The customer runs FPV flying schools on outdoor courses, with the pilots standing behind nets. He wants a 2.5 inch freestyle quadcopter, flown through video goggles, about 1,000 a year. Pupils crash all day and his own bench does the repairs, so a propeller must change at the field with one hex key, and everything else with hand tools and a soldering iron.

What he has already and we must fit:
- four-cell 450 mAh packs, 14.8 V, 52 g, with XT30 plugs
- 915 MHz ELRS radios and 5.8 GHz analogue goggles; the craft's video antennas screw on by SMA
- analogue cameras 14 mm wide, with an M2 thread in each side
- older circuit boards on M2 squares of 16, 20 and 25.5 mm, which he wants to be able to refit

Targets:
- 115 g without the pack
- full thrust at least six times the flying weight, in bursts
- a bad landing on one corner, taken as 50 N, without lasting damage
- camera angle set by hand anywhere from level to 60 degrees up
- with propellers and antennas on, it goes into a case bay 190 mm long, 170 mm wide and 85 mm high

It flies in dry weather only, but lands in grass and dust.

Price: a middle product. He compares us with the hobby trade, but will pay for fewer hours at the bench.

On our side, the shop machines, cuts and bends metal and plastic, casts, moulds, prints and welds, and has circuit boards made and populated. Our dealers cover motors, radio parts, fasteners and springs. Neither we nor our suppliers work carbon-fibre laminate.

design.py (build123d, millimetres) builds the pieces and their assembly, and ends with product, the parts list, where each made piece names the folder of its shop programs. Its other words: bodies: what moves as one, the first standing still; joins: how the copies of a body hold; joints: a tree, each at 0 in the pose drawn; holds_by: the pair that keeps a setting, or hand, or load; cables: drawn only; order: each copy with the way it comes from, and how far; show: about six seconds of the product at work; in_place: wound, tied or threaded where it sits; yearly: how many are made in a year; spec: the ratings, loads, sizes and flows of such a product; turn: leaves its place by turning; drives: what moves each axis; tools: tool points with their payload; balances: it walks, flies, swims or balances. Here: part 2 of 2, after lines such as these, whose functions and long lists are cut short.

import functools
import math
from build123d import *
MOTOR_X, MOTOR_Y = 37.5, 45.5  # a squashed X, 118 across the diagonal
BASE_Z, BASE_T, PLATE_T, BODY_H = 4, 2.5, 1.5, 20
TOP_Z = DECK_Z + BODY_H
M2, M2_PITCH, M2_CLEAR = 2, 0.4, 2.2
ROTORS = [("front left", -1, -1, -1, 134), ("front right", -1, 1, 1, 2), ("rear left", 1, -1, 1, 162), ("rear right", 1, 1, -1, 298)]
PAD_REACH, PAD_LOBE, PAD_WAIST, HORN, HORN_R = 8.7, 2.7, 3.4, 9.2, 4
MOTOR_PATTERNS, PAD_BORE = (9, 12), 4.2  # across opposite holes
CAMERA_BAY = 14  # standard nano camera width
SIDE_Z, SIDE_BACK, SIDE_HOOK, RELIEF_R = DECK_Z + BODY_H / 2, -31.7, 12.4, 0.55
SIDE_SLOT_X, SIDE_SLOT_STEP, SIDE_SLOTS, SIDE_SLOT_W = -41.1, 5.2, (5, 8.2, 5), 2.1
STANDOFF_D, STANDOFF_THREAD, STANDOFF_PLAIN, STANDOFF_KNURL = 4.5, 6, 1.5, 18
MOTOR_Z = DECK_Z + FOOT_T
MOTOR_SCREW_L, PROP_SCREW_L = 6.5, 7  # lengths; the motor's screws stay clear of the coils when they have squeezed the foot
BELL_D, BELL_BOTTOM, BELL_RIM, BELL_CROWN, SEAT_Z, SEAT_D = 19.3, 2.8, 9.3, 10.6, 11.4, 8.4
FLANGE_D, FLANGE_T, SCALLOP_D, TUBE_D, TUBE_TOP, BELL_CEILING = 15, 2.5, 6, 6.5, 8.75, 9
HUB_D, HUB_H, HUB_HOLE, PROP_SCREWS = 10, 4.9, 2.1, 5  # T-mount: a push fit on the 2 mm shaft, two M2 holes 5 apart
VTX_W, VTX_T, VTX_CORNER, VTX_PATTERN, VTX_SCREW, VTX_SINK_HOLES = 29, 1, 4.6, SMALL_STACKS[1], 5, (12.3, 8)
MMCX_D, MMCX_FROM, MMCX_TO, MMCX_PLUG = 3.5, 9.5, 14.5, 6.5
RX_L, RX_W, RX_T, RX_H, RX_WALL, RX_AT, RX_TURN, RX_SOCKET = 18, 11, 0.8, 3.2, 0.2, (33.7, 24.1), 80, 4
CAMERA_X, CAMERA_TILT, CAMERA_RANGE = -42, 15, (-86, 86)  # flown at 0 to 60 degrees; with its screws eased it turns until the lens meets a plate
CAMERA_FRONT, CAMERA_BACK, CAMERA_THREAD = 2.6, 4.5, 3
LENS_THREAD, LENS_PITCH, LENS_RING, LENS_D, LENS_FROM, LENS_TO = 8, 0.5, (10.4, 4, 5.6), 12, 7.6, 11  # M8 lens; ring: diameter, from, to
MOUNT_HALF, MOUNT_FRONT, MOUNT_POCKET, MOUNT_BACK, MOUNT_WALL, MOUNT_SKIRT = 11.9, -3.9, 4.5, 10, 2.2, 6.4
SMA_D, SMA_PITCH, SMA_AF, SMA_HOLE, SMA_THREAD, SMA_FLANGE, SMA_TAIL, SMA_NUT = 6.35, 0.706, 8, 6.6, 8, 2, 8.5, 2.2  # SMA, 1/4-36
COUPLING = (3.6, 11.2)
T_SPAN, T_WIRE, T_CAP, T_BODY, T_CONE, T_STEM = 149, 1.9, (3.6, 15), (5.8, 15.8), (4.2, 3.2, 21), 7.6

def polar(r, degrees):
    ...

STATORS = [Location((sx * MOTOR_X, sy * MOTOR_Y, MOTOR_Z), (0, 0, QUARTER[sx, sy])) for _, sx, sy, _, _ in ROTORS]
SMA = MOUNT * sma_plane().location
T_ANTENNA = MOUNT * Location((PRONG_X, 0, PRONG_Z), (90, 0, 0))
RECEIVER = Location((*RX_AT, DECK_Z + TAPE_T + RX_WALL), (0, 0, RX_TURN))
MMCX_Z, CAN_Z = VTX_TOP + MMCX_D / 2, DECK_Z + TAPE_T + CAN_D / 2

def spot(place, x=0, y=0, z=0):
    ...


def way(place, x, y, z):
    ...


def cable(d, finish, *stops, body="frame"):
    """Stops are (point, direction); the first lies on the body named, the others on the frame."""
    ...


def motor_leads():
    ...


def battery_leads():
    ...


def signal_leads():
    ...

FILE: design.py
def coaxial_leads():
    """The 60 mm pigtail keeps its slack in a loop on the left. The T antenna's lead lies in the mount's open notch and crosses the capacitor."""
    return [cable(1.4, "black rubber", ((MMCX_TO + MMCX_PLUG, 0, MMCX_Z), (1, 0, 0)), ((25.6, -4.6, 22.3), (0, -1, -0.2)), ((21, -10, 19.4), (-1, -0.6, -0.6)), ((18.2, -14.2, 13), (0.1, -0.3, -1)),
                  ((23.6, -12.2, 8.7), (0.7, 1, -0.2)), ((31, -3.2, 8.6), (1, 0.8, 0.35)), (spot(SMA, 0, 0, -SMA_TAIL), way(SMA, 0, 0, 1))),
            cable(1.2, "black rubber", (spot(T_ANTENNA, -T_STEM), (-1, 0, 0)), ((40.5, 2.4, 11.4), (-1, 0.2, 0.4)), ((33.6, 3.6, 16.2), (-1, 0.5, 0.4)), ((30.6, 8.4, 15.5), (-0.2, 1, -0.7)),
                  ((31.8, 15.2, 9.6), (0.2, 1, -0.15)), (spot(RECEIVER, RX_SOCKET - 3.6, 0, RX_T + 1.5), way(RECEIVER, 1, 0, 0)))]


# ---------------------------------------------------------------- product
def copies(name, motor, each=1):
    """The copies of a piece that belong to one motor (0 to 3)."""
    return [f"{name}-{motor * each + k + 1}" for k in range(each)]


def numbered(name, first, last):
    return [f"{name}-{k}" for k in range(first, last + 1)]


def thread(start, end, male=False, d=M2, pitch=M2_PITCH):
    return {"male": male, "d": d, "pitch": pitch, "from": list(start), "to": list(end)}


def put(names, source=(0, 0, 1), travel=25, **more):
    return {"put": [names] if isinstance(names, str) else names, "from": list(source), "travel": travel, **more}


PROPELLERS = ["Propeller CW-1", "Propeller CCW-1", "Propeller CCW-2", "Propeller CW-2"]
BELOW = (0, 0, -1)
STATOR_PARTS, ROTOR_PARTS = ("Motor base", "Stator core", "Stator winding"), ("Bell", "Flux ring", "Shaft")


def rotor_body(m):
    return [*(f"{name}-{m + 1}" for name in ROTOR_PARTS), *copies("Propeller screw", m, 2), PROPELLERS[m]]


def motor_steps(m):
    return [put(f"Foot-{m + 1}", way(STATORS[m], 1, 1, 0)), put([f"{name}-{m + 1}" for name in STATOR_PARTS + ROTOR_PARTS]), put(copies("Motor screw", m, 4), BELOW)]


def bought(name, finish, material, grams, **more):
    return {"bought": name, "finish": finish, "material": material, "grams": grams, **more}


def screw(length):
    return {"bought": f"ISO4762 M2x{length}", "finish": "blackened steel"}


def patched_screw(length):
    return bought(f"socket cap screw M2 x {length}, class 12.9, with a nylon locking patch", "blackened steel", "steel", 0.3, threads=[thread((0, 0, 0), (0, 0, -length), True)])


PLATE = {"material": "aluminium 7075-T6", "finish": "#262626 anodised"}
GREEN = "#a6ea72 plastic"
SOFT = {"material": "TPU", "finish": GREEN}  # 95 Shore A, moulded, as the printer takes no TPU
MOTOR_NAME = "brushless outrunner motor 1404, 4600 KV, shaft 2, 16.8 V 18 A, with insulated stator and balanced bell"  # 10.3 g with its 150 mm leads, 9.5 without
PROPELLER_NAME = "three-blade propeller 63 mm, pitch 2.5 inch, T-mount, bore 2, balanced"
VTX_NAME = "5.8 GHz video transmitter module, 25 to 1000 mW, 7 to 26 V, MMCX, 20 mm holes"
CAMERA_NAME = "nano FPV camera 14 mm, 800 TVL CMOS, 2.1 mm M8 lens, 5 V 160 mA"
RX_NAME = "ELRS 915 MHz receiver module 11 x 18, 5 V, in heat shrink"
LOLLIPOP_NAME = "5.8 GHz RHCP lollipop antenna, SMA plug"
XT30_NAME = "XT30U-M battery plug, 30 A"
SMA_AXIS = list(way(SMA, 0, 0, 1))

product = {
    "name": "2.5 inch FPV quadcopter",
    "yearly": 1000,
    "pieces": {
        "Base plate": {"folder": "base_plate", **PLATE},
        "Top plate": {"folder": "top_plate", **PLATE},
        "Side plate": {"folder": "side_plate", **PLATE},
        "Foot": {"folder": "foot", **SOFT},
        "Tail mount": {"folder": "tail_mount", **SOFT},
        "Carrier": {"folder": "carrier", "material": "PA12", "finish": GREEN},  # nylon keeps its threads beside the hot transmitter
        "Flight board": {"folder": "flight_board", "material": "FR4", "finish": "#17508c plastic"},
        "Standoff": bought("knurled aluminium standoff M2 x 20, outside 4.5", "black anodised", "aluminium", 0.7,
                           threads=[thread((0, 0, 0), (0, 0, STANDOFF_THREAD)), thread((0, 0, BODY_H), (0, 0, BODY_H - STANDOFF_THREAD))]),
        "Propeller CCW": bought(f"{PROPELLER_NAME}, CCW", "#47454a clear plastic", "PC", 1.36),
        "Propeller CW": bought(f"{PROPELLER_NAME}, CW", "#47454a clear plastic", "PC", 1.36),
        "Motor base": bought(MOTOR_NAME, "black anodised", "aluminium", 1.3, threads=[thread((x, y, 0), (x, y, FLANGE_T)) for x, y in (polar(MOTOR_PATTERNS[0] / 2, a) for a in range(0, 360, 90))]),
        "Stator core": bought(MOTOR_NAME, "#2c3a30 paint", "silicon steel", 2.2),
        "Stator winding": bought(MOTOR_NAME, "copper", "copper", 1.7),
        "Bell": bought(MOTOR_NAME, "#1fa5a5 anodised", "aluminium", 1.1, threads=[thread((x, 0, SEAT_Z), (x, 0, BELL_CEILING)) for x in (-PROP_SCREWS / 2, PROP_SCREWS / 2)]),
        "Flux ring": bought(MOTOR_NAME, "nickel", "steel", 2.8),
        "Shaft": bought(MOTOR_NAME, "stainless steel", "stainless steel", 0.4),
        "Lead sleeve": bought("heat-shrink sleeve 4 mm, 11 long", "black rubber", "polyolefin", 0.05, flexible=True),
        "Cable tie": bought("cable tie 2.5 x 100, nylon, 80 N", "black plastic", "pa66", 0.12, flexible=True),
        "Pack strap": bought("hook-and-loop battery strap 10 x 150, rubberised", "black rubber", "pa66", 1.5, flexible=True),
        "Grommet": bought("M2 anti-vibration grommet for a 3 mm hole", "black rubber", "silicone", 0.1),
        "Video transmitter": bought(VTX_NAME, "#1b1b1b plastic", "FR4", 3.4),
        "Transmitter socket": bought(VTX_NAME, "#efe9da plastic", "PA66", 0.3),
        "MMCX socket": bought(VTX_NAME, "gold", "brass", 0.3),
        "MMCX plug": bought("MMCX plug of the 60 mm antenna pigtail", "gold", "brass", 0.4),
        "SMA jack": bought("SMA bulkhead jack of the antenna pigtail", "gold", "brass", 2.2, threads=[thread((0, 0, SMA_THREAD), (0, 0, -MOUNT_WALL), True, SMA_D, SMA_PITCH)]),
        "SMA nut": bought("SMA panel nut 1/4-36 with lock washer", "gold", "brass", 0.4, threads=[thread((0, 0, 0), (0, 0, SMA_NUT), False, SMA_D, SMA_PITCH)]),
        "Antenna nut": bought(LOLLIPOP_NAME, "gold", "brass", 1.5, threads=[thread((0, 0, COUPLING[0]), (0, 0, SMA_THREAD), False, SMA_D, SMA_PITCH)]),
        "Video antenna": bought(LOLLIPOP_NAME, "black plastic", "ABS", 5.2),
        "T antenna": bought("915 MHz T dipole antenna with U.FL lead", "black plastic", "TPE", 3),
        "Receiver": bought(RX_NAME, "#20242e plastic", "FR4", 0.55),
        "Receiver socket": bought(RX_NAME, "gold", "brass", 0.05),
        "Receiver sleeve": bought(RX_NAME, "clear", "PVC", 0.15),
        "Camera": bought(CAMERA_NAME, "black plastic", "ABS", 0.9, threads=[thread((0, s * CAMERA_BAY / 2, 0), (0, s * (CAMERA_BAY / 2 - CAMERA_THREAD + 0.2), 0)) for s in (-1, 1)]
                         + [thread((0, 0, LENS_RING[1]), (0, 0, 0), False, LENS_THREAD, LENS_PITCH)]),
        "Camera lens": bought(CAMERA_NAME, "black plastic", "glass", 1.4, threads=[thread((0, 0, LENS_RING[1]), (0, 0, 0), True, LENS_THREAD, LENS_PITCH)]),
        "Camera board": bought(CAMERA_NAME, "#1b1b1b plastic", "FR4", 0.6),
        "Capacitor": bought("low-ESR electrolytic capacitor 220 uF 35 V, 8 x 12", "black plastic", "aluminium", 1),
        "Foam tape": bought("double-sided foam tape 9 x 4 x 0.5", "dark grey plastic", "foam", 0.02),
        "Battery plug": bought(XT30_NAME, "#f7b928 plastic", "PA66", 0.5),
        "Battery pin": bought(XT30_NAME, "gold", "brass", 0.25),
        "Frame screw": screw(6),
        "Motor screw": patched_screw(MOTOR_SCREW_L),
        "Propeller screw": patched_screw(PROP_SCREW_L),
        "Camera screw": screw(4),
        "Long stack screw": bought("socket cap screw M2 x 20, threaded to the head, class 12.9", "blackened steel", "steel", 0.5, threads=[thread((0, 0, 0), (0, 0, -20), True)]),
        "Short stack screw": screw(14),
        "Stack nut": {"bought": "ISO4032 M2", "finish": "blackened steel"},
        "Transmitter screw": bought("thread-forming button head screw M2 x 5", "blackened steel", "steel", 0.15, threads=[thread((0, 0, 0), (0, 0, -VTX_SCREW), True, M2, -M2_PITCH)]),
    },
    "bodies": {"frame": [], **{f"{r[0]} rotor": rotor_body(m) for m, r in enumerate(ROTORS)},
               "camera": ["Camera-1", "Camera lens-1", "Camera board-1", "Camera screw-1", "Camera screw-2"]},
    "joins": [*([tie, "Base plate-1", "tie"] for tie in numbered("Cable tie", 1, 4)), ["Pack strap-1", "Top plate-1", "tie"],
              ["Foam tape-1", "Base plate-1", "glue"], ["Capacitor-1", "Foam tape-1", "glue"], ["Foam tape-2", "Base plate-1", "glue"], ["Receiver sleeve-1", "Foam tape-2", "glue"],
              ["MMCX plug-1", "MMCX socket-1", "press"],  # its snap ring is left out
              ["Camera board-1", "Camera-1", "glue"]],
    "joints": [*({"name": f"{name} motor", "type": "hinge", "on": "frame", "moves": f"{name} rotor", "at": [sx * MOTOR_X, sy * MOTOR_Y, MOTOR_Z + TUBE_TOP / 2], "axis": [0, 0, hand]} for name, sx, sy, hand, _ in ROTORS),
               {"name": "camera", "type": "turn-slide", "on": "frame", "moves": "camera", "at": [CAMERA_X, 0, SIDE_Z], "axis": [1, 0, 0], "about": [0, 1, 0],
                "range": {"turn": [a - CAMERA_TILT for a in CAMERA_RANGE], "slide": [SIDE_SLOT_X - CAMERA_X + end * (SIDE_SLOTS[1] - M2) / 2 for end in (-1, 1)]},
                "holds_by": ["Side plate-1", "Camera screw-1"]}],
    # 4600 rpm/V is 2.08 mN m/A, less 0.7 A of idle current: 10 A lasting, 18 A for a minute, 68,000 rpm unloaded on 14.8 V.
    "drives": [{"joint": f"{r[0]} motor", "by": [f"Stator winding-{m + 1}", f"Bell-{m + 1}"], "rated": 0.019, "peak": 0.036, "speed": 408000} for m, r in enumerate(ROTORS)],
    "tools": [{"on": "Top plate-1", "at": [0, 0, TOP_Z + PLATE_T], "payload_kg": 0.052}],  # the four-cell 450 mAh pack, which is sold apart and strapped round the top plate
    "balances": True,
    # Rails:
    #   pack, 11.1 to 16.8 V, 4 to 7 A on average: XT30 plug, two battery leads, flight board (capacitor, shunt, twelve half bridges, laid out for 54 A); one wire on to the transmitter, 0.5 A
    #     The controller's motor output limit is set on the bench, near 72%, so that a charged pack gives at most the plug's 30 A. At 75% it would be 39,500 rpm, 3 N and 11.5 A a motor, and 34 A in all;
    #     even on a supply that doesn't sag it is 15.3 A a motor, under the 18 A of the windings and the 20 A of the bridges.
    #   5 V, 2 A: step-down converter on the flight board; camera 160 mA, receiver 100 mA, LED pads
    #   3.3 V, 0.15 A: 0.5 A regulator on the flight board, fed from 5 V or USB through a diode each; processor, gyro, barometer, overlay chip, the four motor controllers. USB feeds no other rail.
    # Each motor: its own controller, gate driver and three 20 A half bridges, through three 22 AWG leads. Back EMF stands for an encoder.
    # Camera: video, ground, 5 V. Transmitter: video, control, ground, pack voltage, and the pigtail to the SMA jack. Receiver: 5 V, ground and two serial wires on a keyed plug, and its antenna lead.
    # The transmitter drops to 25 mW while the craft is disarmed and has no wash to cool it.
    # Stop: disarming by radio, or loss of signal, turns all bridges off; pulling the XT30 plug isolates. The board warns of a low pack. There is no brake, fuse, switch, guard or fan.
    "cables": motor_leads() + battery_leads() + signal_leads() + coaxial_leads(),
    # Frame screws, stack nuts and the SMA nut take medium threadlocker; the camera screws go in dry, as it would crack the ABS. The nuts on the grommets squeeze them by a tenth, as drawn.
    # The motor screws bear on the soft foot, and are drawn to 0.1 N m.
    "order": [
        {"put": ["Base plate-1"]},
        put(numbered("Long stack screw", 1, 2) + numbered("Short stack screw", 1, 2), BELOW), put(numbered("Stack nut", 1, 4)),
        put(numbered("Standoff", 1, 4)), put(numbered("Frame screw", 1, 4), BELOW),
        # The T antenna's wire rods are bowed and threaded outward through the soft eyes. The receiver stays on the antenna's lead, which drops into the open notch.
        {"group": "tail", "steps": [{"put": ["Tail mount-1"]}, put("SMA jack-1", [-v for v in SMA_AXIS], 30), put("SMA nut-1", SMA_AXIS), {"put": ["T antenna-1"], "in_place": "threaded"}]},
        put("@tail"), put(numbered("Foam tape", 1, 2)), put(["Receiver-1", "Receiver socket-1", "Receiver sleeve-1"]), put("Capacitor-1"),
        *(step for m in range(4) for step in motor_steps(m)),
        {"put": numbered("Lead sleeve", 1, 4), "in_place": "threaded"},
        {"group": "nose", "steps": [{"put": ["Camera-1", "Camera lens-1", "Camera board-1"]}, put("Side plate-1", (0, -1, 0)), put("Side plate-2", (0, 1, 0)), put("Camera screw-1", (0, -1, 0)), put("Camera screw-2", (0, 1, 0))]},
        put("@nose"),
        {"group": "board", "steps": [{"put": ["Flight board-1"]}, put(numbered("Grommet", 1, 4), travel=12)]}, put("@board"), put(numbered("Stack nut", 7, 8)),
        # Every joint is soldered now, from above, while the board lies open: battery leads and capacitor legs in their slots, motor leads, and the plug leads of camera and transmitter.
        put(["Battery plug-1", "Battery pin-1", "Battery pin-2"]), {"put": numbered("Cable tie", 1, 4), "in_place": "tied"},
        put("Carrier-1"), put(numbered("Stack nut", 5, 6)), put(["Video transmitter-1", "Transmitter socket-1", "MMCX socket-1"]), put(numbered("Transmitter screw", 1, 4)), put("MMCX plug-1", (1, 0, 0), 8),
        put("Top plate-1"), put(numbered("Frame screw", 5, 8)), {"put": ["Pack strap-1"], "in_place": "tied"}, put(["Video antenna-1", "Antenna nut-1"], SMA_AXIS),
        put(PROPELLERS), put(numbered("Propeller screw", 1, 8)),
    ],
    "show": [{"move": {"camera.turn": -CAMERA_TILT}, "seconds": 0.5}, {"move": {"camera.turn": 45}, "seconds": 0.7}, {"move": {"camera.turn": 15}, "seconds": 0.5},
             *({"move": {f"{r[0]} motor": 360 * turns for r, turns in zip(ROTORS, step)}, "seconds": 1.5, "steady": True} for step in ((2, 2, 2, 2), (5, 5, 7, 7), (10, 8, 10, 12)))],
    # The rotors are reckoned at 3 N each, their thrust at 75% output, seven times the weight in all; the pack then presses on the top plate with 3.6 N. A rough landing puts 50 N, thirty times the weight, on one arm.
    "spec": {"grams": 115, "volts": 14.8,
             "loads": [*({"on": f"Motor base-{m + 1}", "newtons": 3, "way": [0, 0, 1], "at": list(stator.position)} for m, stator in enumerate(STATORS)),
                       {"on": "Top plate-1", "newtons": 3.6, "way": [0, 0, -1], "at": [0, 0, TOP_Z + PLATE_T]},
                       {"on": "Base plate-1", "newtons": 50, "way": [0, 0, 1], "at": [MOTOR_X + HORN - 2, MOTOR_Y + HORN - 2, BASE_Z]}]},
}
